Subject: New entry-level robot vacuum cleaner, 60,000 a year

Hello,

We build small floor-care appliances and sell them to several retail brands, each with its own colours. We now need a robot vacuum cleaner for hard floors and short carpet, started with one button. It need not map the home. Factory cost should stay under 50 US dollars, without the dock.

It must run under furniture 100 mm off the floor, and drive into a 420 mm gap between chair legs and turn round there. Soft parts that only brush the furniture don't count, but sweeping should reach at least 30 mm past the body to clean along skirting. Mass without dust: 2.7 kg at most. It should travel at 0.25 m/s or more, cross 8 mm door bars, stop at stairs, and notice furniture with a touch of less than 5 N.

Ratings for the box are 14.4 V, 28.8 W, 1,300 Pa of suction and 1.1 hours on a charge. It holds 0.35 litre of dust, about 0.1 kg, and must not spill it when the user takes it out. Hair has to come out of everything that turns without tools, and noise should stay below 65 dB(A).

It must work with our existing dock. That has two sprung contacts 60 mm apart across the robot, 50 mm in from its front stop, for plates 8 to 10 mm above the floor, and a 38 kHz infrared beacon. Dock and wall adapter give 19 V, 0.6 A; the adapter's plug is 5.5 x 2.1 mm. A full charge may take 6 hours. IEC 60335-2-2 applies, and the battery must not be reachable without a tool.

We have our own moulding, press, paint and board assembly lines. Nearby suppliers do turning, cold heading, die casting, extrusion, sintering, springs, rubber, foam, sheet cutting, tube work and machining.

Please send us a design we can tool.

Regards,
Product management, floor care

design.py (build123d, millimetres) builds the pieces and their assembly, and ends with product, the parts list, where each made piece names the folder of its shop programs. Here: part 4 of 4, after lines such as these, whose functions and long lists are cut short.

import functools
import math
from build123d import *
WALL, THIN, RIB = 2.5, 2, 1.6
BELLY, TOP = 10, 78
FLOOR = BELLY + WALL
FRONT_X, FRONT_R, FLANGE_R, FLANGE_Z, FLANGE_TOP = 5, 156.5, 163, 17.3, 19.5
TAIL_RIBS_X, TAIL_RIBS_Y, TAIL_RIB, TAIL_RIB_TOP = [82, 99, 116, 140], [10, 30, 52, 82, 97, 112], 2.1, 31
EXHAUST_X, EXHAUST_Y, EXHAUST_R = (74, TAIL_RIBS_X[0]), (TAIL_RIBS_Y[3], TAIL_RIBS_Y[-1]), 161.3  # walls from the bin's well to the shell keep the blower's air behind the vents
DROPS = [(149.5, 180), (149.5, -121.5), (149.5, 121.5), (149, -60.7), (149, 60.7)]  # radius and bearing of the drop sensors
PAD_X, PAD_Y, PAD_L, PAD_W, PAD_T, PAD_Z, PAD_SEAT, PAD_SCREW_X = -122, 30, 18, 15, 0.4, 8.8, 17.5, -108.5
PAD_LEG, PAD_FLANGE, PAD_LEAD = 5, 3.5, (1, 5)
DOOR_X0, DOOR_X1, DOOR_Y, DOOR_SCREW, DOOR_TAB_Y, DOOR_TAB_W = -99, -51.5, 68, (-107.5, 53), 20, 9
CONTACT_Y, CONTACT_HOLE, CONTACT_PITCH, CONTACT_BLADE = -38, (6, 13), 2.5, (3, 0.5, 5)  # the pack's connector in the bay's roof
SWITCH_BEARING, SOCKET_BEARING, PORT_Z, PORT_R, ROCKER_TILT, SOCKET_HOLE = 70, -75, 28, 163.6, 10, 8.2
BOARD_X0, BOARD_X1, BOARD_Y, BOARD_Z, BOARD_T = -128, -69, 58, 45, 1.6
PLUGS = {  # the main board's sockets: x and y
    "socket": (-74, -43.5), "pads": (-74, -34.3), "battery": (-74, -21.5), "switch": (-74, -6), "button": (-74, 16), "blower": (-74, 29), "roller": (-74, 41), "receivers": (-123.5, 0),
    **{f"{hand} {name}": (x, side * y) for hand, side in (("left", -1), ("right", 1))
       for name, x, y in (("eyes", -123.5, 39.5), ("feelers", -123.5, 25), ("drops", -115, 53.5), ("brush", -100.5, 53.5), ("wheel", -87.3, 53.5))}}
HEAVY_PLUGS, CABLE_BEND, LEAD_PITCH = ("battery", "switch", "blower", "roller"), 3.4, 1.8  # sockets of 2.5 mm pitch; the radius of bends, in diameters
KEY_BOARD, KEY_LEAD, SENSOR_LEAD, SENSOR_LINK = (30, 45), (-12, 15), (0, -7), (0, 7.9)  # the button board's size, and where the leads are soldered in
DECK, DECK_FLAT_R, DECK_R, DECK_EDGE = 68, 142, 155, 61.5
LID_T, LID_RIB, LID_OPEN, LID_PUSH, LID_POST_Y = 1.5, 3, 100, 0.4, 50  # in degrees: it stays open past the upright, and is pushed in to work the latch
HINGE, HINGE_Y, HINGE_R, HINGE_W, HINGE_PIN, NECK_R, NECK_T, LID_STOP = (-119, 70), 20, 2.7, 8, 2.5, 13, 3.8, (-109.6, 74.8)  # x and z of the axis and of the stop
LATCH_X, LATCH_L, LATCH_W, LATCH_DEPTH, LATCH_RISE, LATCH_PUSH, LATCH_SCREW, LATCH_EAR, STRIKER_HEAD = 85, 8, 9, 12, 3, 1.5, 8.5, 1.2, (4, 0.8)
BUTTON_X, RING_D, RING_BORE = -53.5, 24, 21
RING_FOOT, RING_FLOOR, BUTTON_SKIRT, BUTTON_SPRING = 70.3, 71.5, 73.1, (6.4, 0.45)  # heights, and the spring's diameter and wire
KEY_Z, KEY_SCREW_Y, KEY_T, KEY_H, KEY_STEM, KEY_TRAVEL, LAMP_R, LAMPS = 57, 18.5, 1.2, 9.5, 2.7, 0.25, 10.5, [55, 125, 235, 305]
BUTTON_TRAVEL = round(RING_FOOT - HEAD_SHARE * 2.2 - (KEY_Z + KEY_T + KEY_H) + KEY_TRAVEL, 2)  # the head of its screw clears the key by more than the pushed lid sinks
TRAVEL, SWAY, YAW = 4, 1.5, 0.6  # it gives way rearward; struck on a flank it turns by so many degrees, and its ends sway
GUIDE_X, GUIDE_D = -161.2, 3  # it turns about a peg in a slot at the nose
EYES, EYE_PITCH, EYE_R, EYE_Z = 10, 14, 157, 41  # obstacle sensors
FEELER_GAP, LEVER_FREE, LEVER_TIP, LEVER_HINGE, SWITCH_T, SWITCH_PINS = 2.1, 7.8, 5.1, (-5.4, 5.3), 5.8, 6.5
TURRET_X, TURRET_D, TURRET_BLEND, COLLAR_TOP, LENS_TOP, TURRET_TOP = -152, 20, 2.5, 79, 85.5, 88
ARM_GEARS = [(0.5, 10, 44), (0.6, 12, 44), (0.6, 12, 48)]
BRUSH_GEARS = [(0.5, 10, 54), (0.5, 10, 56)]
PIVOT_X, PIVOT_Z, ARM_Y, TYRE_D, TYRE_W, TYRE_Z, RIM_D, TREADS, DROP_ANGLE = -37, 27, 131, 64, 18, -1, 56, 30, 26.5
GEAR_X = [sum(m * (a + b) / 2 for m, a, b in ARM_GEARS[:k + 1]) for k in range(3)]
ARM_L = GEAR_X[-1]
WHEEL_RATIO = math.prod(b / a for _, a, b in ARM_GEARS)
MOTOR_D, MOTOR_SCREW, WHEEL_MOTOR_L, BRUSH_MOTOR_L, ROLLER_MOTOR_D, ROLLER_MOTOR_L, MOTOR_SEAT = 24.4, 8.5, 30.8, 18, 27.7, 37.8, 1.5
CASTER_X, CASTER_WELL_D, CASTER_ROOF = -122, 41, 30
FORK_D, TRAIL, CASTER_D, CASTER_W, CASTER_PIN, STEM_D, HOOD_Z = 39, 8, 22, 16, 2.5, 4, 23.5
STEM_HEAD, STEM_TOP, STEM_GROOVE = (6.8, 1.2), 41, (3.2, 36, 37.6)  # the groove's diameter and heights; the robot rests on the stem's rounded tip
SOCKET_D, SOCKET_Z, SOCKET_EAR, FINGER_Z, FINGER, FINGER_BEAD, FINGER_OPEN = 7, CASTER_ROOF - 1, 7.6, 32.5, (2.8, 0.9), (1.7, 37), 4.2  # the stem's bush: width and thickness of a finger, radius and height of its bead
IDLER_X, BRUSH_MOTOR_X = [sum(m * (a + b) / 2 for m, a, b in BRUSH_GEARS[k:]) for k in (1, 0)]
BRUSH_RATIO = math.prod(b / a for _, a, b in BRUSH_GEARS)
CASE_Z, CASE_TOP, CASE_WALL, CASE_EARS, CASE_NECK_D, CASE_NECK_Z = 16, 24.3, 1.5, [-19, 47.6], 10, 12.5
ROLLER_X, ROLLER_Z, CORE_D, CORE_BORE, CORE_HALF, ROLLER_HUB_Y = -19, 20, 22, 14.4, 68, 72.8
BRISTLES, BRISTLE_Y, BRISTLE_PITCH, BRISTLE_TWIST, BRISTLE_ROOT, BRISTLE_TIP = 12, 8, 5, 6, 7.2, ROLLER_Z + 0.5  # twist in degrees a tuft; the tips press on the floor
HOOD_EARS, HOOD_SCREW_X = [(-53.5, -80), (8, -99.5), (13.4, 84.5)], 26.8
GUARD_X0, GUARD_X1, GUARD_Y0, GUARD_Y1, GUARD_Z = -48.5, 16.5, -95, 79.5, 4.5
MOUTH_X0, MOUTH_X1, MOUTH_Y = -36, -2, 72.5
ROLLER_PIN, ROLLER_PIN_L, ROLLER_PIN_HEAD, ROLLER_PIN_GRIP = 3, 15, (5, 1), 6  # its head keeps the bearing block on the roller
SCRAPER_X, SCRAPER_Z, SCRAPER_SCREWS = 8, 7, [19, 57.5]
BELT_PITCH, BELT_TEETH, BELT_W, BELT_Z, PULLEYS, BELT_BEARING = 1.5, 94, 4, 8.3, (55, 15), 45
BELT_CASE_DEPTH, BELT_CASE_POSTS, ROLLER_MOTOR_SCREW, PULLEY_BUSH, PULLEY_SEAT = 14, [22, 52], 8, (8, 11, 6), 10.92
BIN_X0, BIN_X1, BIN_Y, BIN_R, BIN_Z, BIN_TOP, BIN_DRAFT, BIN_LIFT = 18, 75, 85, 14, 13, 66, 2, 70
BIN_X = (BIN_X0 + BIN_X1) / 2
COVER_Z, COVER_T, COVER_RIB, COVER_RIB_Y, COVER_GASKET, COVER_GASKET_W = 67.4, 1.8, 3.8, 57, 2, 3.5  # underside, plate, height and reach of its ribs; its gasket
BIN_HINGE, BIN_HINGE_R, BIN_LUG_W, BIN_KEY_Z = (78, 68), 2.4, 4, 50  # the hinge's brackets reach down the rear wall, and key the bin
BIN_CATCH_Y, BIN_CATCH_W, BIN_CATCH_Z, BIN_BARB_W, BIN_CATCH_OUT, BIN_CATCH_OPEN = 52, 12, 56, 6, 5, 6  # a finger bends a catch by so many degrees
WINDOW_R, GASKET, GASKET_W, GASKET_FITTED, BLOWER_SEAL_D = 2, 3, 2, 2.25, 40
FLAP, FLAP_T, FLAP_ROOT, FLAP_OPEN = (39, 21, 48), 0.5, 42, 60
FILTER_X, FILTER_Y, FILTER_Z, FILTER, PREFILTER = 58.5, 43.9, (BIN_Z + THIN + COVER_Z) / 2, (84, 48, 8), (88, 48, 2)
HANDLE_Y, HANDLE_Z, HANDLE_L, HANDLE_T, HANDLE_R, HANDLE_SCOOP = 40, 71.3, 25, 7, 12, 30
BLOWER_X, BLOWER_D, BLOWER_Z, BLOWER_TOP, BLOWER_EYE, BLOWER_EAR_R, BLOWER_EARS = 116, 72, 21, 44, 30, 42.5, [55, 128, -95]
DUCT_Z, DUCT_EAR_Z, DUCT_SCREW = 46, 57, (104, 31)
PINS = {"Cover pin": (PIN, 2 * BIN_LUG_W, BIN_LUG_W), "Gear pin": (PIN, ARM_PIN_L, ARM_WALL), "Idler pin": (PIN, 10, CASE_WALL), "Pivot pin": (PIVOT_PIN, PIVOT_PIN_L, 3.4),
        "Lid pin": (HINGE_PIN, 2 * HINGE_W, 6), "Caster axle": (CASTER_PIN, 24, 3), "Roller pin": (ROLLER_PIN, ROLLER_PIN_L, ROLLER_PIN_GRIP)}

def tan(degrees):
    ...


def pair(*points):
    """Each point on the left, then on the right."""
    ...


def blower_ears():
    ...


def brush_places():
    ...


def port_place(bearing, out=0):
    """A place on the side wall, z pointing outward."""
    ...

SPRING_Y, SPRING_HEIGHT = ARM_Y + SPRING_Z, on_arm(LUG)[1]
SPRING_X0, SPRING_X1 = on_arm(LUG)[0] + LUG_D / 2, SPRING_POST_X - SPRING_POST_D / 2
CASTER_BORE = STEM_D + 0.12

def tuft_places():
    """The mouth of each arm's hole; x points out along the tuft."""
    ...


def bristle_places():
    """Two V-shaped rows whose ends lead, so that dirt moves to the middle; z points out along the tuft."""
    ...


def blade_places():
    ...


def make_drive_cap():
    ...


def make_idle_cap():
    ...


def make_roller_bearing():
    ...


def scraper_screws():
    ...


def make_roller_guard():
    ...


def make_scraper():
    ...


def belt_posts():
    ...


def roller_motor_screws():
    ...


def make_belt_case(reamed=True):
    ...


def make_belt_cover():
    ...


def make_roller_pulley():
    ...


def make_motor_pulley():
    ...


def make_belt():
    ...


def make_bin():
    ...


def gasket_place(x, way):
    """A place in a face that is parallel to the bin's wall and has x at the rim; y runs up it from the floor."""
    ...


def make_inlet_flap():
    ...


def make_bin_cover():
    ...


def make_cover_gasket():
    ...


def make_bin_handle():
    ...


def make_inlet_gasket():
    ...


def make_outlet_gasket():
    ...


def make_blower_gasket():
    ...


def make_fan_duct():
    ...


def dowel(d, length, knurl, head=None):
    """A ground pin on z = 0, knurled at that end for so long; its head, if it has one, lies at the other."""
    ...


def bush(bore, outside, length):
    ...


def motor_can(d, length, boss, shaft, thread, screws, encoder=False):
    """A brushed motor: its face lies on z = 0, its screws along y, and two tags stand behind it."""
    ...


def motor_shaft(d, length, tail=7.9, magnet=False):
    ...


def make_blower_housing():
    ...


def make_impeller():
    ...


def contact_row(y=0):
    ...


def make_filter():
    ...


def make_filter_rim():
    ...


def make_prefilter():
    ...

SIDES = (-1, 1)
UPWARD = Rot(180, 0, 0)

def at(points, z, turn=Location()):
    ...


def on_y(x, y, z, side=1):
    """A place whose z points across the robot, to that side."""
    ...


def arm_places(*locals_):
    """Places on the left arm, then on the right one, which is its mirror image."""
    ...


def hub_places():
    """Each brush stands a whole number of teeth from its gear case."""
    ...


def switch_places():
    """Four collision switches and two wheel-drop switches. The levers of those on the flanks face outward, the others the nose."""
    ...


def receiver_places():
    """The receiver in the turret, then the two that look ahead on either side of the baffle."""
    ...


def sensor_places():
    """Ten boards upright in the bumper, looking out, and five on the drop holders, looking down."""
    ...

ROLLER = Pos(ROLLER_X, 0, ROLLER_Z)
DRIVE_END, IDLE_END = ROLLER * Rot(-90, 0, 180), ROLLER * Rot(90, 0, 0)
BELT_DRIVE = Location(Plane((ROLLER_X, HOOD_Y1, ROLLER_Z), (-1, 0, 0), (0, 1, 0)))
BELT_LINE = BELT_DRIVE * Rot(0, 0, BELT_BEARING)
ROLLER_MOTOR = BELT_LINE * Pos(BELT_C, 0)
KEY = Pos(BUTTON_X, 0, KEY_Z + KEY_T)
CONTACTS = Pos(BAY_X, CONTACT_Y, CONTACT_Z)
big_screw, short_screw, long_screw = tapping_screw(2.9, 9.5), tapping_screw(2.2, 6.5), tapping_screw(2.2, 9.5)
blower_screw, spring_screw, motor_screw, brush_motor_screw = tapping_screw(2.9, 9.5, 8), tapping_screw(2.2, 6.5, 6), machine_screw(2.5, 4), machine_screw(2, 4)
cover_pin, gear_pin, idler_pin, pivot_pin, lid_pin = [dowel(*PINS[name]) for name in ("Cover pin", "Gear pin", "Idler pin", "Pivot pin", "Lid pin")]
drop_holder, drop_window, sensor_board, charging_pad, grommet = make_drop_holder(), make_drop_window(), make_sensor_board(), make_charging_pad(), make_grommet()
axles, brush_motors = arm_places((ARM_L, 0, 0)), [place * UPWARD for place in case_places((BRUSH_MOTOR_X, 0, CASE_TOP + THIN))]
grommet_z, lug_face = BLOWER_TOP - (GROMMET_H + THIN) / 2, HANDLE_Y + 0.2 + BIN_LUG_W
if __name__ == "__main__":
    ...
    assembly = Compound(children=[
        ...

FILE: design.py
        DRIVE_END * make_drive_cap(),  # Drive cap-1
        IDLE_END * make_idle_cap(),  # Idle cap-1
        IDLE_END * Pos(0, 0, ROLLER_HUB_Y - ROLLER_PIN_GRIP) * dowel(*PINS["Roller pin"], ROLLER_PIN_HEAD),  # Roller pin-1
        IDLE_END * make_roller_bearing(),  # Roller bearing-1
        Location() * make_roller_guard(),  # Roller guard-1
        Location() * make_scraper(),  # Scraper-1
        *[place * short_screw for place in at(scraper_screws(), SCRAPER_Z - 1.5, UPWARD)],  # Scraper screw
        BELT_DRIVE * make_belt_case(),  # Belt case-1
        BELT_DRIVE * make_belt_cover(),  # Belt cover-1
        *[BELT_DRIVE * place * short_screw for place in [*at([(side * HOOD_SCREW_X, 0) for side in SIDES], THIN), *at(belt_posts(), BELT_CASE_DEPTH + 1.8)]],  # Belt case screw
        BELT_DRIVE * bush(*PULLEY_BUSH),  # Pulley bush-1
        BELT_LINE * Rot(0, 0, 180) * make_roller_pulley(),  # Roller pulley-1
        ROLLER_MOTOR * make_motor_pulley(),  # Motor pulley-1
        BELT_LINE * make_belt(),  # Belt-1
        ROLLER_MOTOR * motor_can(ROLLER_MOTOR_D, ROLLER_MOTOR_L, 10, 2.3, 2.5, ROLLER_MOTOR_SCREW),  # Roller motor-1
        ROLLER_MOTOR * motor_shaft(2.3, 12),  # Roller motor shaft-1
        *[BELT_DRIVE * place * motor_screw for place in at(roller_motor_screws(), MOTOR_SEAT)],  # Roller motor screw
        Location() * make_bin(),  # Bin-1
        Location() * make_bin_cover(),  # Bin cover-1
        Pos(0, 0, COVER_Z - COVER_GASKET) * make_cover_gasket(),  # Cover gasket-1
        Pos(BIN_X, 0, HANDLE_Z) * make_bin_handle(),  # Bin handle-1
        *[on_y(BIN_X, side * lug_face, HANDLE_Z, -side) * cover_pin for side in SIDES],  # Handle pin
        *[on_y(BIN_HINGE[0], side * lug_face, BIN_HINGE[1], -side) * cover_pin for side in SIDES],  # Cover pin
        Pos(FILTER_X, 0) * make_filter(),  # Filter-1
        Pos(FILTER_X, 0) * make_filter_rim(),  # Filter rim-1
        Pos(FILTER_X, 0) * make_prefilter(),  # Prefilter-1
        Location() * make_inlet_flap(),  # Inlet flap-1
        gasket_place(BIN_X0 - GASKET_FITTED, 1) * make_inlet_gasket(),  # Inlet gasket-1
        gasket_place(BIN_X1 + GASKET_FITTED, -1) * make_outlet_gasket(),  # Outlet gasket-1
        Location() * make_fan_duct(),  # Fan duct-1
        *[place * short_screw for place in at(pair(DUCT_SCREW), DUCT_EAR_Z, UPWARD)],  # Duct screw
        Pos(BLOWER_X, 0, DUCT_Z - GASKET) * make_blower_gasket(),  # Blower gasket-1
        Pos(BLOWER_X, 0) * make_blower_housing(),  # Blower-1
        Pos(BLOWER_X, 0) * make_impeller(),  # Blower impeller-1
        *[place * grommet for place in at(blower_ears(), grommet_z)],  # Grommet
        *[place * blower_screw for place in at(blower_ears(), grommet_z + 0.2, UPWARD)],  # Blower screw
    ])

    def copies(name, count):
        return [f"{name}-{k + 1}" for k in range(count)]

    def share(name, count, k):
        """The copies of the left (k = 0) or right (k = 1) side."""
        return copies(name, 2 * count)[k * count:(k + 1) * count]

    def spot(place, *local):
        return [round(v, 3) for v in (place * Pos(*local or (0, 0, 0))).position]

    def way(place, *local):
        return [round(v, 4) for v in (place * Pos(*local)).position - place.position]

    def hinge(name, on, place, axis, **more):
        return {"name": name, "type": "hinge", "on": on, "moves": name, "at": place, "axis": axis, **more}

    def slide(name, on, place, axis, travel, back=0, **more):
        return {**hinge(name, on, place, axis, range=[back, travel], **more), "type": "slide"}

    def put(names, direction=None, travel=20):
        return {"put": [names] if isinstance(names, str) else names, **({"from": direction, "travel": travel} if direction else {})}

    def group(name, *steps):
        return {"group": name, "steps": list(steps)}

    def made(material, finish, *names, **more):
        return {name: {"folder": name.lower().replace(" ", "_"), "material": material, "finish": finish, **more} for name in names}

    def bought(what, *names, **more):
        return {name: {"bought": what, **more} for name in names}

    def motor(name, what, grams, thread, pitch, screws):
        threads = [{"male": False, "d": thread, "pitch": pitch, "from": [0, side * screws, 0], "to": [0, side * screws, -3]} for side in SIDES]
        return {**bought(what, name, material="steel", finish="zinc steel", grams=grams, threads=threads), **bought(what, f"{name} shaft", material="steel", finish="steel")}

    def knurled_pin(name, *others, head=""):
        d, length, knurl = PINS[name]
        return bought(f"pin {d} x {length}{head}, hardened steel, ground, knurled for {knurl} at one end, nickel-plated", name, *others, material="steel", finish="nickel")

    def flange_screw(name, d, length):
        threads = [{"male": True, "d": d, "pitch": -0.45 * d, "from": [0, 0, 0], "to": [0, 0, -length]}]
        return bought(f"flange-head screw for plastics {d} x {length}", name, material="steel", finish="zinc steel", threads=threads)

    UP, DOWN, AHEAD, RIGHT, LEFT = [0, 0, 1], [0, 0, -1], [-1, 0, 0], [0, 1, 0], [0, -1, 0]
    ROSE, BLACK = "#cf9885 paint", "black plastic"
    BLOWER = "centrifugal blower with brushless motor, 72 mm, 14.4 V 15 W, 15000 rpm, 1300 Pa"
    HEPA = "pleated HEPA filter 84 x 48 x 8 with a pull tab and a 3 mm rim of soft foam"
    PACK = "lithium-ion pack 4S 18650, 14.4 V 2500 mAh, with protection board, thermistor, 5-way blade socket and pull ribbon"
    LATCH, TACT = "push-push latch 8 x 9 x 12, screw-on, with its spring and striker", "tactile switch 6 x 6 x 9.5, surface mount, 1.6 N"
    MICROSWITCH, ROCKER = "lever microswitch 12.8 x 6.5 x 5.8, 1 A, solder tags", "rectangular rocker switch 21 x 15, cut-out 19.2 x 13, 1-pole, 6 A"

    pieces = {
        **made("ABS", BLACK, "Chassis", "Deck", "Lid frame", "Button", "Bumper strip", "Turret cap", "Battery door", "Left wheel housing", "Right wheel housing",
               "Left wheel cover", "Right wheel cover", "Left gear arm", "Right gear arm", "Left arm lid", "Right arm lid", "Wheel", "Caster fork",
               "Roller housing", "Roller guard", "Belt case", "Fan duct", "Bin cover", "Bin handle", "Drive cap", "Idle cap", "Drop holder"),
        **made("PA6", BLACK, "Brush case", "Brush case lid", "Belt cover"),
        **made("ABS", ROSE, "Top shell", "Bumper", "Bumper cap"),
        **made("ABS", "silver paint", "Bezel"),
        **made("ABS", "yellow plastic", "Roller core"),
        **made("acrylic", BLACK, "Lid face"),
        **made("PC", "#5a6cf5 plastic", "Light ring"),
        **made("PC", "clear", "Turret lens", "Bin"),
        **made("PC", "#17141a plastic", "Sensor band", "Drop window"),
        **made("acetal (POM)", "white plastic", "First gear", "Second gear", "Axle gear", "Brush idler", "Brush gear", "Roller pulley", "Caster bush"),
        **made("acetal (POM)", BLACK, "Caster wheel", "Roller bearing"),
        **made("brass C360", "brass", "Motor pinion"),
        **made("cold-heading steel C10C", "nickel", "Axle", "Caster stem"),
        **made("brass C260", "nickel", "Charging pad"),
        **made("stainless spring steel 301", "stainless steel", "Bumper spring", "Lid spring", flexible=True),
        **made("spring steel", "steel", "Wheel spring", "Button spring"),
        **made("rubber", "black rubber", "Tyre", "Inlet flap"),
        **made("rubber", "grey rubber", "Roller blade"),
        **made("TPU", "black rubber", "Bumper rail"),
        **made("TPU", "dark grey rubber", "Brush hub"),
        **made("TPE", "dark grey rubber", "Scraper"),
        **made("foam", "black foam", "Inlet gasket", "Outlet gasket", "Cover gasket", "Blower gasket", "Battery pad"),
        **made("felt", "grey felt", "Felt washer"),
        **made("FR4", "green plastic", "Main board", "Button board", "Sensor board"),
        **motor("Wheel motor", "brushed DC motor 370, 12 V, 5600 rpm, 2.5 mN m, 1.1 A stalled, knurled shaft, with Hall encoder", 52, 2.5, 0.45, MOTOR_SCREW),
        **motor("Brush motor", "brushed DC motor 320, 12 V, 5500 rpm, 1.2 mN m, 0.5 A stalled, knurled shaft", 28, 2, 0.4, MOTOR_SCREW),
        **motor("Roller motor", "brushed DC motor 385, 12 V, 5000 rpm, 11 mN m, 2.2 A stalled, knurled shaft", 75, 2.5, 0.45, ROLLER_MOTOR_SCREW),
        **bought(BLOWER, "Blower", material="PBT-GF30", finish=BLACK, grams=95),
        **bought(BLOWER, "Blower impeller", material="PBT-GF30", finish=BLACK, grams=14),
        **bought("rubber damping grommet for an 8 mm hole, 2 mm panel", "Grommet", material="rubber", finish="black rubber"),
        **bought(PACK, "Battery", material="steel", finish="blue plastic", grams=195),
        **bought(PACK, "Battery ribbon", material="fabric", finish="red plastic", grams=0.2),
        **bought("blade connector for battery packs, 5 ways at 2.5 mm, 5 A, snap-in, solder tags", "Battery connector", material="brass C260", finish=BLACK, grams=1.3),
        **bought(HEPA, "Filter", material="filter paper", finish="white paper", grams=10),
        **bought(HEPA, "Filter rim", material="foam", finish="black foam", grams=0.4),
        **bought("open-cell filter foam 88 x 48 x 2", "Prefilter", material="foam", finish="black foam", grams=0.3),
        **bought("round-tooth timing belt, 1.5 mm pitch, 94 teeth, 4 wide", "Belt", material="rubber", finish="black rubber"),
        **bought("flanged timing pulley, 1.5 mm pitch, 15 teeth, brass, press bore for a 2.3 shaft", "Motor pulley", material="brass C360", finish="brass"),
        **bought("tuft of nylon bristles 0.2 x 58", "Side tuft", material="nylon bristle", finish="#b0b3b8 plastic", grams=0.4, flexible=True),
        **bought("tuft of nylon bristles 0.15 x 13", "Roller tuft", material="nylon bristle", finish=BLACK, grams=0.07, flexible=True),
        **bought(LATCH, "Latch case", "Latch striker", material="acetal (POM)", finish=BLACK),
        **bought(LATCH, "Latch jaws", material="acetal (POM)", finish=BLACK, flexible=True),
        **bought(TACT, "Tact switch", "Tact switch plunger", material="PA6", finish=BLACK),
        **bought(MICROSWITCH, "Microswitch", material="pbt", finish=BLACK, grams=0.52),
        **bought(MICROSWITCH, "Microswitch lever", material="stainless steel 301", finish="stainless steel", grams=0.1),
        **bought(ROCKER, "Power switch", material="pa66", finish=BLACK, grams=2.8),
        **bought(ROCKER, "Power switch rocker", material="pa66", finish="red plastic", grams=0.9),
        **bought("infrared receiver module, 38 kHz, 3.3 V", "Infrared receiver", material="epoxy", finish=BLACK, grams=0.3),
        **bought("JACK 5.5x2.1", "Charging socket", finish=BLACK),
        **bought("ISO4035 M8x1", "Socket nut"),
        **bought("sintered bronze bush 5 x 8 x 5", "Axle bush", material="sintered bronze", finish="bronze"),
        **bought("sintered bronze bush 8 x 11 x 6", "Pulley bush", material="sintered bronze", finish="bronze"),
        **knurled_pin("Cover pin", "Handle pin"),
        **knurled_pin("Lid pin"),
        **knurled_pin("Idler pin"),
        **knurled_pin("Gear pin"),
        **knurled_pin("Caster axle"),
        **knurled_pin("Roller pin", head=" with a flat head"),
        **knurled_pin("Pivot pin"),
        **bought("TAPPING 2.9x9.5", "Deck screw", "Board screw", "Door screw", "Wheel housing screw", "Roller housing screw"),
        **bought("TAPPING 2.2x6.5", "Shell screw", "Latch screw", "Lid spring screw", "Button board screw", "Bumper spring screw", "Pad screw", "Caster screw", "Scraper screw", "Belt case screw", "Duct screw"),
        **bought("TAPPING 2.2x9.5", "Strip screw", "Wheel cover screw", "Arm screw", "Brush case screw"),
        **bought("ISO7045 M2.5x4", "Wheel motor screw", "Roller motor screw"),  # with a thread-locking patch
        **bought("ISO7045 M2x4", "Brush motor screw"),  # with a thread-locking patch
        **flange_screw("Spring screw", 2.2, 6.5),
        **flange_screw("Button screw", 2.2, 4.5),
        **flange_screw("Blower screw", 2.9, 9.5),
    }

    eyes, drop_boards = copies("Sensor board", EYES), copies("Sensor board", EYES + len(DROPS))[EYES:]
    holders, panes, receivers = copies("Drop holder", len(DROPS)), copies("Drop window", 2 * len(DROPS)), copies("Infrared receiver", 3)
    cover_pins, catches = [*copies("Handle pin", 2), *copies("Cover pin", 2)], {"left catch": BIN_CATCH_OPEN, "right catch": BIN_CATCH_OPEN}
    tufts, blades = copies("Roller tuft", 4 * BRISTLES), copies("Roller blade", 4)
    bodies = {
        "frame": ["Chassis-1"],
        "caster": ["Caster fork-1", "Caster stem-1", "Caster axle-1"],
        "caster wheel": ["Caster wheel-1"],
        "roller": ["Roller core-1", "Drive cap-1", "Idle cap-1", "Roller pin-1", "Roller pulley-1", *tufts, *blades],
        "roller rotor": ["Roller motor shaft-1", "Motor pulley-1"],
        "fan": ["Blower impeller-1"],
        "bumper": ["Bumper-1", "Bumper rail-1", "Sensor band-1", "Bumper cap-1", "Turret lens-1", "Turret cap-1", "Bumper strip-1", *copies("Strip screw", 6), *eyes, *receivers],
        "lid": ["Lid frame-1", "Lid face-1", "Latch striker-1", "Light ring-1"],
        "latch": ["Latch jaws-1"],
        "button": ["Button-1", "Button screw-1"],
        "key": ["Tact switch plunger-1"],
        "power switch": ["Power switch rocker-1"],
        "bin": ["Bin-1", "Inlet flap-1", "Filter-1", "Filter rim-1", "Prefilter-1"],
        "bin cover": ["Bin cover-1", "Cover gasket-1", *cover_pins],
        "handle": ["Bin handle-1"],
    }
    joints = [
        hinge("caster", "frame", [CASTER_X, 0, CASTER_ROOF], UP),
        hinge("caster wheel", "caster", [CASTER_X + TRAIL, 0, CASTER_D / 2], LEFT),
        hinge("roller", "frame", spot(ROLLER), LEFT),
        hinge("roller rotor", "frame", spot(ROLLER_MOTOR), LEFT),
        hinge("fan", "frame", [BLOWER_X, 0, BLOWER_Z + 5], UP),
        {**hinge("bumper", "frame", [GUIDE_X, 0, FLANGE_TOP], [1, 0, 0]), "type": "turn-slide", "about": UP, "range": {"slide": [0, TRAVEL], "turn": [-YAW, YAW]}, "after": {"bumper.slide": TRAVEL / 2}},
        hinge("lid", "frame", [HINGE[0], 0, HINGE[1]], LEFT, range=[-LID_PUSH, LID_OPEN], holds_by=["Latch jaws-1", "Latch striker-1"]),
        slide("latch", "frame", [LATCH_X, 0, DECK], UP, LATCH_RISE, -LATCH_PUSH),  # its heart cam holds it at 0 after every second push
        slide("button", "lid", [BUTTON_X, 0, TOP], DOWN, BUTTON_TRAVEL),
        slide("key", "frame", spot(KEY, 0, 0, KEY_H), DOWN, KEY_TRAVEL),
        hinge("power switch", "frame", spot(port_place(SWITCH_BEARING, 1)), way(port_place(SWITCH_BEARING), 0, 1, 0), range=[0, 2 * ROCKER_TILT]),
        slide("bin", "frame", [BIN_X, 0, BIN_TOP], UP, BIN_LIFT, comes_out=True, holds_by="hand", after={"lid": LID_OPEN}),
        hinge("bin cover", "bin", [BIN_HINGE[0], 0, BIN_HINGE[1]], RIGHT, range=[0, 180], holds_by=["Bin cover-1", "Bin-1"], after={"lid": LID_OPEN, "bin": BIN_LIFT, **catches}),
        hinge("handle", "bin cover", [BIN_X, 0, HANDLE_Z], RIGHT, range=[0, 180], holds_by="hand", after={"lid": LID_OPEN}),
    ]
    joins = [
        ["Lid face-1", "Lid frame-1", "glue"], ["Light ring-1", "Lid face-1", "glue"], ["Inlet flap-1", "Bin-1", "glue"], ["Battery connector-1", "Chassis-1", "snap"], ["Tact switch-1", "Button board-1", "solder"],
        # Band, rail and cap are bonded to the bumper on faces that its paint leaves bare; the coat is drawn all over
        ["Sensor band-1", "Bumper-1", "glue"], ["Bumper rail-1", "Bumper-1", "glue"], ["Bumper cap-1", "Bumper-1", "glue"], ["Turret lens-1", "Bumper cap-1", "glue"], ["Turret cap-1", "Turret lens-1", "glue"],
        [receivers[0], "Turret lens-1", "glue"], ["Battery pad-1", "Chassis-1", "glue"], ["Battery ribbon-1", "Battery-1", "glue"], ["Power switch-1", "Chassis-1", "snap"],
        ["Caster stem-1", "Caster fork-1", "press"], ["Caster axle-1", "Caster fork-1", "press"], ["Caster bush-1", "Chassis-1", "press"],
        ["Drive cap-1", "Roller core-1", "glue"], ["Idle cap-1", "Roller core-1", "glue"], ["Roller pin-1", "Idle cap-1", "press"], ["Roller guard-1", "Roller housing-1", "snap"],
        ["Pulley bush-1", "Belt case-1", "press"], ["Motor pulley-1", "Roller motor shaft-1", "press"], ["Cover gasket-1", "Bin cover-1", "glue"],
        ["Inlet gasket-1", "Roller housing-1", "glue"], ["Outlet gasket-1", "Fan duct-1", "glue"], ["Blower gasket-1", "Fan duct-1", "glue"],
        *[[pin, "Deck-1", "press"] for pin in copies("Lid pin", 2)],
        *[[pin, "Bin cover-1", "press"] for pin in cover_pins],
        *[[sensor, "Bumper-1", "glue"] for sensor in (*eyes, *receivers[1:])],  # boards, windows and switches sit in slots or on pegs; hot-melt glue keeps them, and lets go for a repair
        *[[piece, holder, "glue"] for k, holder in enumerate(holders) for piece in (drop_boards[k], *panes[2 * k:2 * k + 2])],
        *[[holder, "Chassis-1", "glue"] for holder in holders],
        *[[switch, "Chassis-1", "glue"] for switch in copies("Microswitch", 4)],
        *[[tuft, "Roller core-1", "press"] for tuft in tufts],  # each is folded over a wire anchor that bites into its hole
        *[[blade, "Roller core-1", "glue"] for blade in blades],
    ]
    stops = [{"joint": "bumper.slide", "at": end, "between": meeting} for end, *meeting in ((0, "Bumper strip-1", "Chassis-1"), (TRAVEL, "Bumper cap-1", "Deck-1"), (TRAVEL, "Bumper-1", "Chassis-1"))]
    stops += [{"joint": "lid", "at": end, "between": ["Lid frame-1", piece]} for end, piece in ((-LID_PUSH, "Deck-1"), (LID_OPEN, "Bezel-1"))]
    stops += [{"joint": "button", "at": 0, "between": ["Button screw-1", "Light ring-1"]}, {"joint": "bin", "at": 0, "between": ["Bin-1", "Chassis-1"]}]
    stops += [{"joint": "handle", "at": end, "between": ["Bin handle-1", "Bin cover-1"]} for end in (0, 180)]
    stops += [{"joint": "bin cover", "at": 180, "between": ["Bin cover-1", "Bin-1"]}]
    couples = [{"follows": "roller rotor", "drive": "roller", "between": ["Motor pulley-1", "Roller pulley-1"], "belt": "Belt-1"}]
    followers = [{"joint": "latch", "between": ["Latch jaws-1", "Latch striker-1"], "toward": 1}, {"joint": "key", "between": ["Tact switch plunger-1", "Button screw-1"], "toward": -1}]
    springs, modules = [{"copy": "Button spring-1", "from": ["lid", [BUTTON_X, 0, RING_FLOOR]], "to": ["button", [BUTTON_X, 0, TOP - THIN]]}], []

    # Each spur stage passes on 90 %, the belt 92 %. A wheel motor's driver limits it to 0.65 A and 10 mN m, which spares the last pair of gears
    belt_ratio = PULLEYS[0] / PULLEYS[1]
    drives = [{"joint": "roller", "by": ["Roller motor-1", "Roller motor shaft-1"], "rated": round(0.011 * belt_ratio * 0.92, 3), "peak": round(0.045 * belt_ratio * 0.92, 2), "speed": round(6 * 5000 / belt_ratio)},
              {"joint": "fan", "by": ["Blower-1", "Blower impeller-1"], "rated": 0.007, "peak": 0.015, "speed": 6 * 15000}]

    for k, place in enumerate(switch_places()):
        name, presser = f"switch lever {k + 1}", "Bumper-1" if k < 4 else ("Left gear arm-1", "Right gear arm-1")[k - 4]
        bodies[name] = [f"Microswitch lever-{k + 1}"]
        joints.append(hinge(name, "frame", spot(place, *LEVER_HINGE, SWITCH_T / 2), way(place, 0, 0, -1), range=[0, 10.5]))
        followers.append({"joint": name, "between": [*bodies[name], presser], "toward": -1})

    for k, (side, hand) in enumerate(zip(SIDES, ("left", "right"))):
        n, out, inward = k + 1, [0, side, 0], [0, -side, 0]
        arm, arm_lid, housing, cover = [f"{hand.title()} {name}-1" for name in ("gear arm", "arm lid", "wheel housing", "wheel cover")]
        bushes, gear_pins = share("Axle bush", 2, k), share("Gear pin", 2, k)
        bodies |= {
            f"{hand} arm": [arm, arm_lid, f"Wheel motor-{n}", f"Spring screw-{n}", *bushes, *gear_pins, *share("Arm screw", 3, k), *share("Wheel motor screw", 2, k)],
            f"{hand} wheel": [f"Axle-{n}", f"Axle gear-{n}", f"Wheel-{n}", f"Tyre-{n}"],
            f"{hand} second gear": [f"Second gear-{n}"],
            f"{hand} first gear": [f"First gear-{n}"],
            f"{hand} wheel rotor": [f"Wheel motor shaft-{n}", f"Motor pinion-{n}"],
            f"{hand} brush": [f"Brush gear-{n}", f"Brush hub-{n}", f"Felt washer-{n}", *share("Side tuft", 3, k)],
            f"{hand} brush idler": [f"Brush idler-{n}"],
            f"{hand} brush rotor": [f"Brush motor shaft-{n}", f"Motor pinion-{n + 2}"],
        }
        joints.append(hinge(f"{hand} arm", "frame", spot(arm_places()[k]), RIGHT, range=[0, DROP_ANGLE], lifted=True))
        wheel_train = [(f"{hand} wheel rotor", f"Motor pinion-{n}", 0), (f"{hand} first gear", f"First gear-{n}", GEAR_X[0]), (f"{hand} second gear", f"Second gear-{n}", GEAR_X[1]), (f"{hand} wheel", f"Axle gear-{n}", ARM_L)]
        brush_train = [(f"{hand} brush rotor", f"Motor pinion-{n + 2}", BRUSH_MOTOR_X), (f"{hand} brush idler", f"Brush idler-{n}", IDLER_X), (f"{hand} brush", f"Brush gear-{n}", 0)]
        joints += [hinge(name, f"{hand} arm", spot(arm_places()[k], x, 0, 0), LEFT) for name, _, x in wheel_train]
        joints += [hinge(name, "frame", spot(brush_places()[k], x, 0, CASE_Z), [0, 0, side]) for name, _, x in brush_train]
        for train, gears in ((wheel_train, ARM_GEARS), (brush_train, BRUSH_GEARS)):
            couples += [{"follows": fast[0], "drive": slow[0], "ratio": -many / few, "between": [fast[1], slow[1]]} for fast, slow, (_, few, many) in zip(train, train[1:], gears)][::-1]
        drives += [{"joint": f"{hand} wheel", "by": [f"Wheel motor-{n}", f"Wheel motor shaft-{n}"], "rated": round(0.0025 * WHEEL_RATIO * 0.9 ** 3, 3), "peak": round(0.01 * WHEEL_RATIO * 0.9 ** 3, 2), "speed": round(6 * 5600 / WHEEL_RATIO)},
                   {"joint": f"{hand} brush", "by": [f"Brush motor-{n}", f"Brush motor shaft-{n}"], "rated": round(0.0012 * BRUSH_RATIO * 0.9 ** 2, 3), "peak": round(0.007 * BRUSH_RATIO * 0.9 ** 2, 2), "speed": round(6 * 5500 / BRUSH_RATIO)}]
        stops += [{"joint": f"{hand} arm", "at": end, "between": [arm, housing]} for end in (0, DROP_ANGLE)]
        springs.append({"copy": f"Wheel spring-{n}", "from": [f"{hand} arm", [SPRING_X0, side * SPRING_Y, SPRING_HEIGHT]], "to": ["frame", [SPRING_X1, side * SPRING_Y, SPRING_HEIGHT]]})
        joins += [[piece, arm, "press"] for piece in (*bushes, *gear_pins)] + [[tuft, f"Brush hub-{n}", "glue"] for tuft in share("Side tuft", 3, k)]
        joins += [[f"Motor pinion-{n}", f"Wheel motor shaft-{n}", "press"], [f"Axle gear-{n}", f"Axle-{n}", "press"], [f"Wheel-{n}", f"Axle-{n}", "press"], [f"Tyre-{n}", f"Wheel-{n}", "glue"],
                  [f"Pivot pin-{n}", housing, "press"], [f"Microswitch-{n + 4}", housing, "glue"], [f"Motor pinion-{n + 2}", f"Brush motor shaft-{n}", "press"],
                  [f"Idler pin-{n}", f"Brush case-{n}", "press"], [f"Brush hub-{n}", f"Brush gear-{n}", "snap"], [f"Felt washer-{n}", f"Brush hub-{n}", "glue"]]
        modules += [
            group(f"{hand} wheel motor", put([f"Wheel motor-{n}", f"Wheel motor shaft-{n}"]), put(f"Motor pinion-{n}", out)),
            group(f"{hand} axle", put(f"Axle-{n}"), put(f"Axle gear-{n}", inward, 30)),
            group(f"{hand} wheel", put(f"Wheel-{n}"), put(f"Tyre-{n}", inward)),
            group(f"{hand} arm", put(arm), put(bushes[0], inward), put(bushes[1], out), put(gear_pins, out), put(f"@{hand} wheel motor", inward, 40), put(share("Wheel motor screw", 2, k), out),
                  put(f"@{hand} axle", out, 40), put(f"First gear-{n}", out), put(f"Second gear-{n}", out), put(arm_lid, out), put(share("Arm screw", 3, k), inward), put(f"@{hand} wheel", inward, 40)),
            group(f"{hand} wheel module", put(housing), put(f"@{hand} arm", DOWN, 70), put(f"Pivot pin-{n}", out), put(cover, DOWN), put(share("Wheel cover screw", 3, k), DOWN),
                  put([f"Microswitch-{n + 4}", f"Microswitch lever-{n + 4}"], UP), put(f"Wheel spring-{n}", UP), put(f"Spring screw-{n}", out), put(f"Spring screw-{n + 2}", UP)),
            group(f"{hand} brush motor", put([f"Brush motor-{n}", f"Brush motor shaft-{n}"]), put(f"Motor pinion-{n + 2}", DOWN), put(f"Brush case lid-{n}", DOWN), put(share("Brush motor screw", 2, k), DOWN)),
            group(f"{hand} brush drive", put(f"Brush case-{n}"), put(f"Idler pin-{n}", UP), put(f"Brush gear-{n}", UP, 25), put(f"Brush idler-{n}", UP), put(f"@{hand} brush motor", UP)),
            group(f"{hand} brush", put(f"Brush hub-{n}"), put(f"Felt washer-{n}", UP), *[put(tuft, way(hub_places()[k] * place, 1, 0, 0), 10) for tuft, place in zip(share("Side tuft", 3, k), tuft_places())]),
        ]

    order = [
        *modules,
        group("caster", put("Caster fork-1"), put("Caster stem-1", DOWN, 40), put("Caster wheel-1", DOWN, 25), put("Caster axle-1", RIGHT, 35)),
        group("belt drive", put("Belt case-1"), put("Pulley bush-1", LEFT), put(["Roller motor-1", "Roller motor shaft-1"], LEFT), put(copies("Roller motor screw", 2), RIGHT), put("Motor pulley-1", RIGHT),
              put("Belt-1", RIGHT), put("Roller pulley-1", RIGHT, 25), put("Belt cover-1", RIGHT), put(share("Belt case screw", 2, 1), RIGHT)),
        group("roller module", put("Roller housing-1"), put("Inlet gasket-1", [1, 0, 0]), put("@belt drive", RIGHT, 60), put(share("Belt case screw", 2, 0), RIGHT)),
        group("roller", put("Roller core-1"), put("Drive cap-1", RIGHT), put("Idle cap-1", LEFT), put("Roller bearing-1", LEFT), put("Roller pin-1", LEFT),
              *[put(name, way(place, 0, 0, 1), 8) for name, place in zip([*blades, *tufts], [*blade_places(), *bristle_places()])]),
        group("guard", put("Roller guard-1"), put("Scraper-1", DOWN), put(copies("Scraper screw", 4), DOWN)),
        group("button", put("Light ring-1"), put("Button spring-1", UP), put("Button-1", UP), put("Button screw-1", DOWN)),
        group("lid", put("Lid frame-1"), put("Latch striker-1", UP), put("Lid face-1", UP), put("@button", DOWN, 30)),
        group("button board", put("Button board-1"), put(["Tact switch-1", "Tact switch plunger-1"], UP)),
        group("duct", put("Fan duct-1"), put("Outlet gasket-1", AHEAD), put("Blower gasket-1", DOWN)),
        group("blower", put(["Blower-1", "Blower impeller-1"]), put(copies("Grommet", 3), UP)),
        group("bin cover", put("Bin cover-1"), put("Cover gasket-1", DOWN), put("Bin handle-1", UP), put("Handle pin-1", LEFT), put("Handle pin-2", RIGHT)),
        group("bin", put("Bin-1"), put("Inlet flap-1", UP, 50), put("Prefilter-1", UP, 55), put(["Filter-1", "Filter rim-1"], UP, 55),
              {"put": ["@bin cover"], "path": [[-1.2, 0, 0], [0, 0, 20]]}, put("Cover pin-1", LEFT), put("Cover pin-2", RIGHT)),

        group("top", put("Deck-1"), put("@button board", DOWN, 30), put(copies("Button board screw", 2), DOWN),
              put("@duct", DOWN, 60), put(copies("Duct screw", 2), DOWN), put("@blower", DOWN, 40), put(copies("Blower screw", 3), DOWN), put(["Latch case-1", "Latch jaws-1"], UP),
              put(copies("Latch screw", 2), UP), put(copies("Lid spring", 2), UP), put(copies("Lid spring screw", 2), UP),
              put("@bin", UP, 60), put("@lid", UP, 25), put("Lid pin-1", LEFT, 70), put("Lid pin-2", RIGHT, 70), put("Top shell-1", UP, 60), put("Bezel-1", UP), put(copies("Shell screw", 14), DOWN)),
        group("turret", put("Turret lens-1"), put(receivers[0], DOWN), put("Turret cap-1", UP)),
        group("bumper", put("Bumper-1"), put(eyes, UP, 30), put(receivers[1:], UP, 30), put("Bumper rail-1", UP, 45), put("Sensor band-1", UP, 35), put("Bumper cap-1", UP), put("@turret", UP)),
        *[group(f"drop sensor {k + 1}", put(holder), put(panes[2 * k:2 * k + 2], UP), put(drop_boards[k], UP)) for k, holder in enumerate(holders)],
        put("Chassis-1"),
        put("Battery connector-1", DOWN, 35), put("Battery pad-1", DOWN, 30),
        put("Caster bush-1", DOWN, 35), put("Caster screw-1", DOWN, 35),
        {"put": copies("Charging pad", 2), "turn": {"at": [PAD_X - PAD_L / 2 + PAD_T, 0, PAD_Z + PAD_LEG], "axis": LEFT, "angle": 35}, "path": [[2, 0, 0], [0, 0, 45]]}, put(copies("Pad screw", 2), UP, 45),
        *[put(f"@drop sensor {k + 1}", UP, 45) for k in range(len(DROPS))],
        *[put([f"Microswitch-{k}", f"Microswitch lever-{k}"], UP, 40) for k in range(1, 5)],
        put(["Power switch-1", "Power switch rocker-1"], way(port_place(SWITCH_BEARING), 0, 0, 1), 25),
        put("Charging socket-1", way(port_place(SOCKET_BEARING), 0, 0, 1)), put("Socket nut-1", way(port_place(SOCKET_BEARING), 0, 0, -1), 13),
        put("@left brush drive", UP, 50), put("@right brush drive", UP, 50), put(copies("Brush case screw", 4), UP, 40),
        put("@roller module", UP, 60), put(copies("Roller housing screw", 3), UP, 50),
        put("@left wheel module", UP, 70), put("@right wheel module", UP, 70), put(copies("Wheel housing screw", 6), UP, 50),
        put("Main board-1", UP), put(copies("Board screw", 4), UP),
        put("Bumper spring-1", UP), put(copies("Bumper spring screw", 2), UP),
        put("@top", UP, 70), put(copies("Deck screw", 8), DOWN, 55),
        put("@bumper", AHEAD, 180), put("Bumper strip-1", DOWN), put(copies("Strip screw", 6), DOWN),
        put(["Battery-1", "Battery ribbon-1"], DOWN, 35),
        {"put": ["Battery door-1"], "turn": {"at": [DOOR_X1, 0, FLOOR], "axis": LEFT, "angle": 12}, "path": [[-3, 0, -0.7], [0, 0, -25]]}, put(copies("Door screw", 2), DOWN),
        {"put": ["@roller"], "path": [[0, -5, 0], [0, 0, -45]]}, put("@guard", DOWN, 30),
        put("@caster", DOWN, 40), put("@left brush", DOWN), put("@right brush", DOWN),
    ]

    def cable(d, colour, corners, end="frame", carried=0):
        """A core in straight runs from corner to corner, with round bends. Its last corners, as many as are carried, go with the body at its end."""
        corners = [Vector(*corner) for corner in corners]
        runs = [(b - a).normalized() for a, b in zip(corners, corners[1:])]
        points = [(corners[0], runs[0])]
        for corner, before, after in zip(corners[1:], runs, runs[1:]):
            tangent = CABLE_BEND * d * tan(before.get_angle(after) / 2)
            points += [(corner - before * tangent, before), (corner + after * tangent, after)]
        points.append((corners[-1], runs[-1]))
        through = [[end if k > len(points) - 2 * carried else "frame", [round(v, 2) for v in point], [round(v, 3) for v in run]] for k, (point, run) in enumerate(points)]
        return {"d": d, "finish": {"r": "red plastic", "k": BLACK, "w": "white plastic"}[colour], "through": through}

    def terminal(place, local, outward, straight=5):
        """The corner in front of a terminal, and the terminal."""
        return [spot(place, *(Vector(local) + Vector(outward) * straight)), spot(place, *local)]

    def leads(d, plug, pins, rise, route, terminals, side=1, end="frame"):
        """Cores from one of the main board's sockets, side by side along a route, each to its own terminal.
        pins: the colour of the core on each pin, or a dot for none. A route for the right side is mirrored by side."""
        (x, y), pitch, cores = PLUGS[plug], 2.5 if plug in HEAVY_PLUGS else 2, []
        used = [(pitch * (k - (len(pins) - 1) / 2), colour) for k, colour in enumerate(pins) if colour != "."]
        for k, ((offset, colour), last) in enumerate(zip(used, terminals)):
            pin, apart = (x + offset, y) if abs(y) > BOARD_Y - 6 else (x, y + offset), 0.6 * d * (k - (len(used) - 1) / 2)
            corners = [(*pin, BOARD_Z + BOARD_T), (*pin, rise), *[(a + apart, side * b + apart, c + apart) for a, b, c in route], *last]
            cores.append(cable(d, colour, corners, end, len(last)))
        return cores

    def sensor_holes(k, straight=5, row=SENSOR_LEAD):
        """Supply, lamp and echo of a sensor board. Its second row of holes passes supply and lamp on."""
        return [terminal(sensor_places()[k], (row[0] + n * LEAD_PITCH, row[1], 0), DOWN, straight) for n in (-1, 1, 0)]

    def receiver_legs(k, straight):
        return [terminal(receiver_places()[k], (-0.5, y, COLLAR_TOP - 7), DOWN, straight) for y in (-2, 0, 2)]

    def switch_tags(k, straight):
        place = switch_places()[k]
        upward = way(place, 0, 0, 1)
        return [terminal(place, (x, -3, SWITCH_T / 2 + 0.6 * upward[2]), upward, straight) for x in (-5.08, 0)]

    def motor_tags(place, d, length, straight):
        return [terminal(place, (side * d / 3, 0, -length - 3), DOWN, straight) for side in SIDES]

    # Rails
    #   VBAT, 14.4 V (12 to 16.8), 2 A running and 4 A peak: from the pack's protection board and the bay's blade connector, over two pins and cores a pole, through a 5 A fuse and the rocker, to VM; the rocker cuts every drive
    #   DC_IN, 19 V 0.6 A: from the dock's pads or the socket, through a diode each. A BQ24650 charges from it, ahead of the rocker and without the controller: 0.5 A to 16.8 V, within the thermistor's window, and it wakes a pack that has cut off
    #   +3V3, 0.4 A: from VM or DC_IN, through a diode each and an AP63203, for controller, gyro, sensors and lamps
    # Loads and inputs, with their sockets
    #   wheel motors, 1.1 A stalled: a DRV8870 each, whose 0.51 ohm shunt sets 0.65 A; Hall encoders and wheel-drop switches: controller inputs; "left wheel" and "right wheel"
    #   side brush motors, 0.5 A stalled: an AO3400A and a 0.47 ohm shunt each, by which the controller stops a jammed brush; "left brush" and "right brush"; the left motor's tags are crossed, so both brushes sweep inward
    #   roller motor, 2.2 A stalled: a BUK9832 and a 0.1 ohm shunt; "roller"
    #   blower, 1.1 A, with its own driver: a BUK9832; "blower"
    #   obstacle and drop sensors: lamps strobed by three AO3400A, echoes to the ADC; "eyes" and "drops"; supply and lamp pass from eye to eye
    #   collision switches, the three dock receivers, key and lamps: controller pins; "feelers", "receivers" and "button"
    # Each contact takes one core. The leads to the bumper and the button have a loop, so that they are plugged in before these go on, and hot-melt glue grips them behind their solder joints; plugs and glue aren't drawn
    pads = [terminal(Pos(PAD_SCREW_X + PAD_LEAD[0], y + PAD_LEAD[1]), (0, 0, PAD_SEAT + PAD_T), UP, 17) for y in (-PAD_Y, PAD_Y)]
    notch = (EXHAUST_Y[0] + 8, TAIL_RIB_TOP + 2.7)
    cables = [
        *leads(1.2, "battery", "kkwrr", 60, [(-73, -39, 60), (-61, -39, 55)], [terminal(CONTACTS, (CONTACT_BLADE[0] / 2, y, 5.6), (1, 0, 0), 13) for _, y in contact_row()]),
        *leads(1.2, "switch", "rrrr", 61, [(-81, 12, 61), (-81, 104, 59), (-50, 104, 57), (46, 103, 57)],
               [terminal(port_place(SWITCH_BEARING), (x, 2.4, z), (0, 1, 0), 26) for x in (7, 0) for z in (-19, -17.5)]),
        *leads(1.2, "socket", "r.k", 59, [(-81, -104, 58), (-50, -103, 57), (45, -102, 57), (44, -141, 56)], [terminal(port_place(SOCKET_BEARING), (x, 0, -13), DOWN) for x in (0, 2.5)]),
        *leads(1.2, "pads", "r.k", 58, [(-112, -30, 58), (-131.3, -14, 58), (-131.3, -8, 39)], [[(-131, -24, 37), *pads[0]], [(-131, 24, 37), *pads[1]]]),
        *leads(1, "receivers", "...rwk...", 61, [(-126, 38, 61), (-140, 38, 61), (-139, 1, 61.5)], receiver_legs(0, 10.5), end="bumper"),
        *leads(1, "button", "rwwwk", 62, [(-96, 20, 60), (-97, -16, 60), (-86, -16, 60), (-85, 11, 62.5)], [terminal(KEY, (KEY_LEAD[0], KEY_LEAD[1] + k * LEAD_PITCH, 0), UP, 4.8) for k in range(-2, 3)]),
        *leads(1.4, "blower", "k.r", 60, [(-77, 60, 61), (-76, 106, 55), (-50, 101, 53), (58, 100, 53), (73, *notch), (96, *notch)],
               [terminal(Pos(BLOWER_X + x, 0), (0, BLOWER_D / 2, BLOWER_TOP - 7), RIGHT, 14) for x in (-1, 1)]),
        *leads(1.4, "roller", "kr", 60, [(-68, 26.5, 56)], motor_tags(ROLLER_MOTOR, ROLLER_MOTOR_D, ROLLER_MOTOR_L, 6.5)),
        *leads(0.8, "left drops", "rkw......", 61, [(-131, -34, 58), (-146, -15, 44)], sensor_holes(EYES, 12)),
    ]
    for k, (side, hand) in enumerate(zip(SIDES, ("left", "right"))):
        row, nose = [EYES // 2 + n if side < 0 else EYES // 2 - 1 - n for n in range(EYES // 2)], "..." * (side < 0)
        near, far = (SENSOR_LEAD, SENSOR_LINK)[::-side]
        echoes = [[*[sensor_holes(passed, 6)[2][0] for passed in row[:n]], *sensor_holes(eye, 6)[2]] for n, eye in enumerate(row)]
        cables += [
            *leads(1, f"{hand} wheel", "rwk.ww..", 61, [(-76, 85, 58), (-56.5, 95.5, 56)],
                   [terminal(arm_places()[k], (-11, 1.4 * n, -WHEEL_MOTOR_L - 4), AHEAD, 9) for n in range(-2, 3)], side, f"{hand} arm"),
            *leads(1, f"{hand} wheel", "......wk", 63, [(-76, 110, 62), (-45, 124, 62.5)], switch_tags(4 + k, 4.5)[::-1], side),
            *leads(1.2, f"{hand} brush", "rk", 57.5, [], motor_tags(brush_motors[k], MOTOR_D, BRUSH_MOTOR_L, 9.5)[::side]),
            *leads(1, f"{hand} feelers", "wk..", 57, [], switch_tags(k, 33)[::-1]),
            *leads(1, f"{hand} feelers", "..kw", 59, [(-92, 62, 60), (-75, 112, 57), (-59, 136, 52), (-55.5, 149.4, 34), (-18, 150, 34)], switch_tags(2 + k, 11), side),
            *leads(1, "receivers", ("rwk......", "......rwk")[k], 58, [(-131.3, 22, 58), (-132, 15, 41), (-145, 14, 40.5)], receiver_legs(1 + k, 4), side, "bumper"),
            *leads(0.8, f"{hand} drops", nose + "rkw...", 61, [(-92, 72, 58)], sensor_holes(EYES + 1 + k, 22), side),
            *leads(0.8, f"{hand} drops", nose + "...rkw", 62, [(-88, 72, 61), (-78, 108, 50), (-50, 105.5, 49), (62, 105.5, 49)], sensor_holes(EYES + 3 + k, 22), side),
            *leads(0.8, f"{hand} eyes", "rkwwwww", 58, [(-92, 45, 57), (-92, 33.5, 55), (-134, 34, 54.5), (-141, 14, 43)], [*sensor_holes(row[0], 5, near)[:2], *echoes], side, "bumper"),
            *[cable(0.8, colour, [*here[::-1], *there], "bumper", 4) for a, b in zip(row, row[1:]) for colour, here, there in zip("rk", sensor_holes(a, 4, far), sensor_holes(b, 4, near))],
        ]

    # Parts of pieces that bend
    limbs = [{"name": "flap", "of": "Inlet flap-1", "box": [[BIN_X0, -FLAP[0] - 1, FLAP[1] - 1], [BIN_X0 + 6, FLAP[0] + 1, FLAP_ROOT]],
              "at": spot(gasket_place(BIN_X0 + THIN, 1), 0, FLAP_ROOT, FLAP_T / 2), "axis": LEFT, "range": [0, FLAP_OPEN]}]
    for side, hand in zip(SIDES, ("left", "right")):
        y, finger = side * BIN_CATCH_Y, side * (CASTER_BORE + FINGER[1]) / 2
        limbs += [{"name": f"{hand} catch", "of": "Bin cover-1", "box": [[BIN_X0 - BIN_CATCH_OUT - 1, y - BIN_CATCH_W, BIN_KEY_Z], [BIN_X0, y + BIN_CATCH_W, COVER_Z - 0.1]],
                   "at": [BIN_X0 - 1.9, y, COVER_Z], "axis": RIGHT, "range": [0, BIN_CATCH_OPEN]},
                  {"name": f"{hand} caster finger", "of": "Caster bush-1", "box": [[-FINGER[0], finger - 1.5, FINGER_Z + 0.1], [FINGER[0], finger + 1.5, STEM_TOP]],
                   "at": [0, finger, FINGER_Z], "axis": [-side, 0, 0], "range": [0, FINGER_OPEN]}]

    product = {
        "name": "Kangaroo KGRB01 robot vacuum cleaner",
        "yearly": 60000,
        "pieces": pieces,
        "bodies": bodies,
        "joins": joins,
        "joints": joints,
        "stops": stops,
        "couples": couples,
        "followers": followers,
        "springs": springs,
        "bends": [["Bumper spring-1", "Bumper-1"], ["Latch jaws-1", "Latch striker-1"], *[[spring, "Lid frame-1"] for spring in copies("Lid spring", 2)]],
        "limbs": limbs,
        "drives": drives,
        "tools": [{"on": "Bin-1", "at": [BIN_X, 0, FILTER_Z], "payload_kg": 0.1}],  # 0.35 l of dust
        "cables": cables,
        "rolls": {"along": AHEAD, "wheels": [["left wheel", "Tyre-1"], ["right wheel", "Tyre-2"], ["caster wheel", "Caster wheel-1"]]},
        "order": order,
        "show": [
            {"move": {"button": BUTTON_TRAVEL}, "light": True, "seconds": 0.3},
            {"move": {"button": 0, "roll": 400, "left brush": 1080, "right brush": 1080, "roller": 2160, "fan": 3600, "flap": FLAP_OPEN}, "seconds": 2, "steady": True},
            {"move": {"bumper.slide": TRAVEL}, "seconds": 0.2},
            {"move": {"bumper.slide": TRAVEL / 2, "bumper.turn": YAW}, "seconds": 0.2},
            {"move": {"bumper.turn": -YAW}, "seconds": 0.2},
            {"move": {"bumper.slide": 0, "bumper.turn": 0, "roll": 300, "caster": 180, "left brush": 1440, "right brush": 1440, "roller": 2880, "fan": 5040}, "seconds": 0.8},
            {"move": {"left arm": DROP_ANGLE, "right arm": DROP_ANGLE, "flap": 0}, "seconds": 0.4},
            {"move": {"left arm": 0, "right arm": 0}, "seconds": 0.4},
            {"move": {"lid": -LID_PUSH}, "seconds": 0.2},
            {"move": {"lid": LID_OPEN}, "seconds": 0.6},
            {"move": {"handle": 90}, "seconds": 0.3},
            {"move": {"bin": BIN_LIFT}, "seconds": 0.6},
            {"move": {"handle": 0, **catches}, "seconds": 0.3},
            {"move": {"bin cover": 120}, "seconds": 0.5},
        ],
        "spec": {"size": [337, None, TURRET_TOP], "grams": 2400, "volts": 14.4, "watts": 28.8, "run_hours": 1.1,
                 "flows": [{"of": "air", "bar": 0.013, "in": [MOUTH_X0 + 2, 20, GUARD_Z + 2], "out": [BLOWER_X + BLOWER_D / 2 - 2, -23, (BLOWER_Z + BLOWER_TOP) / 2], "open": {"flap": FLAP_OPEN}}]},
    }
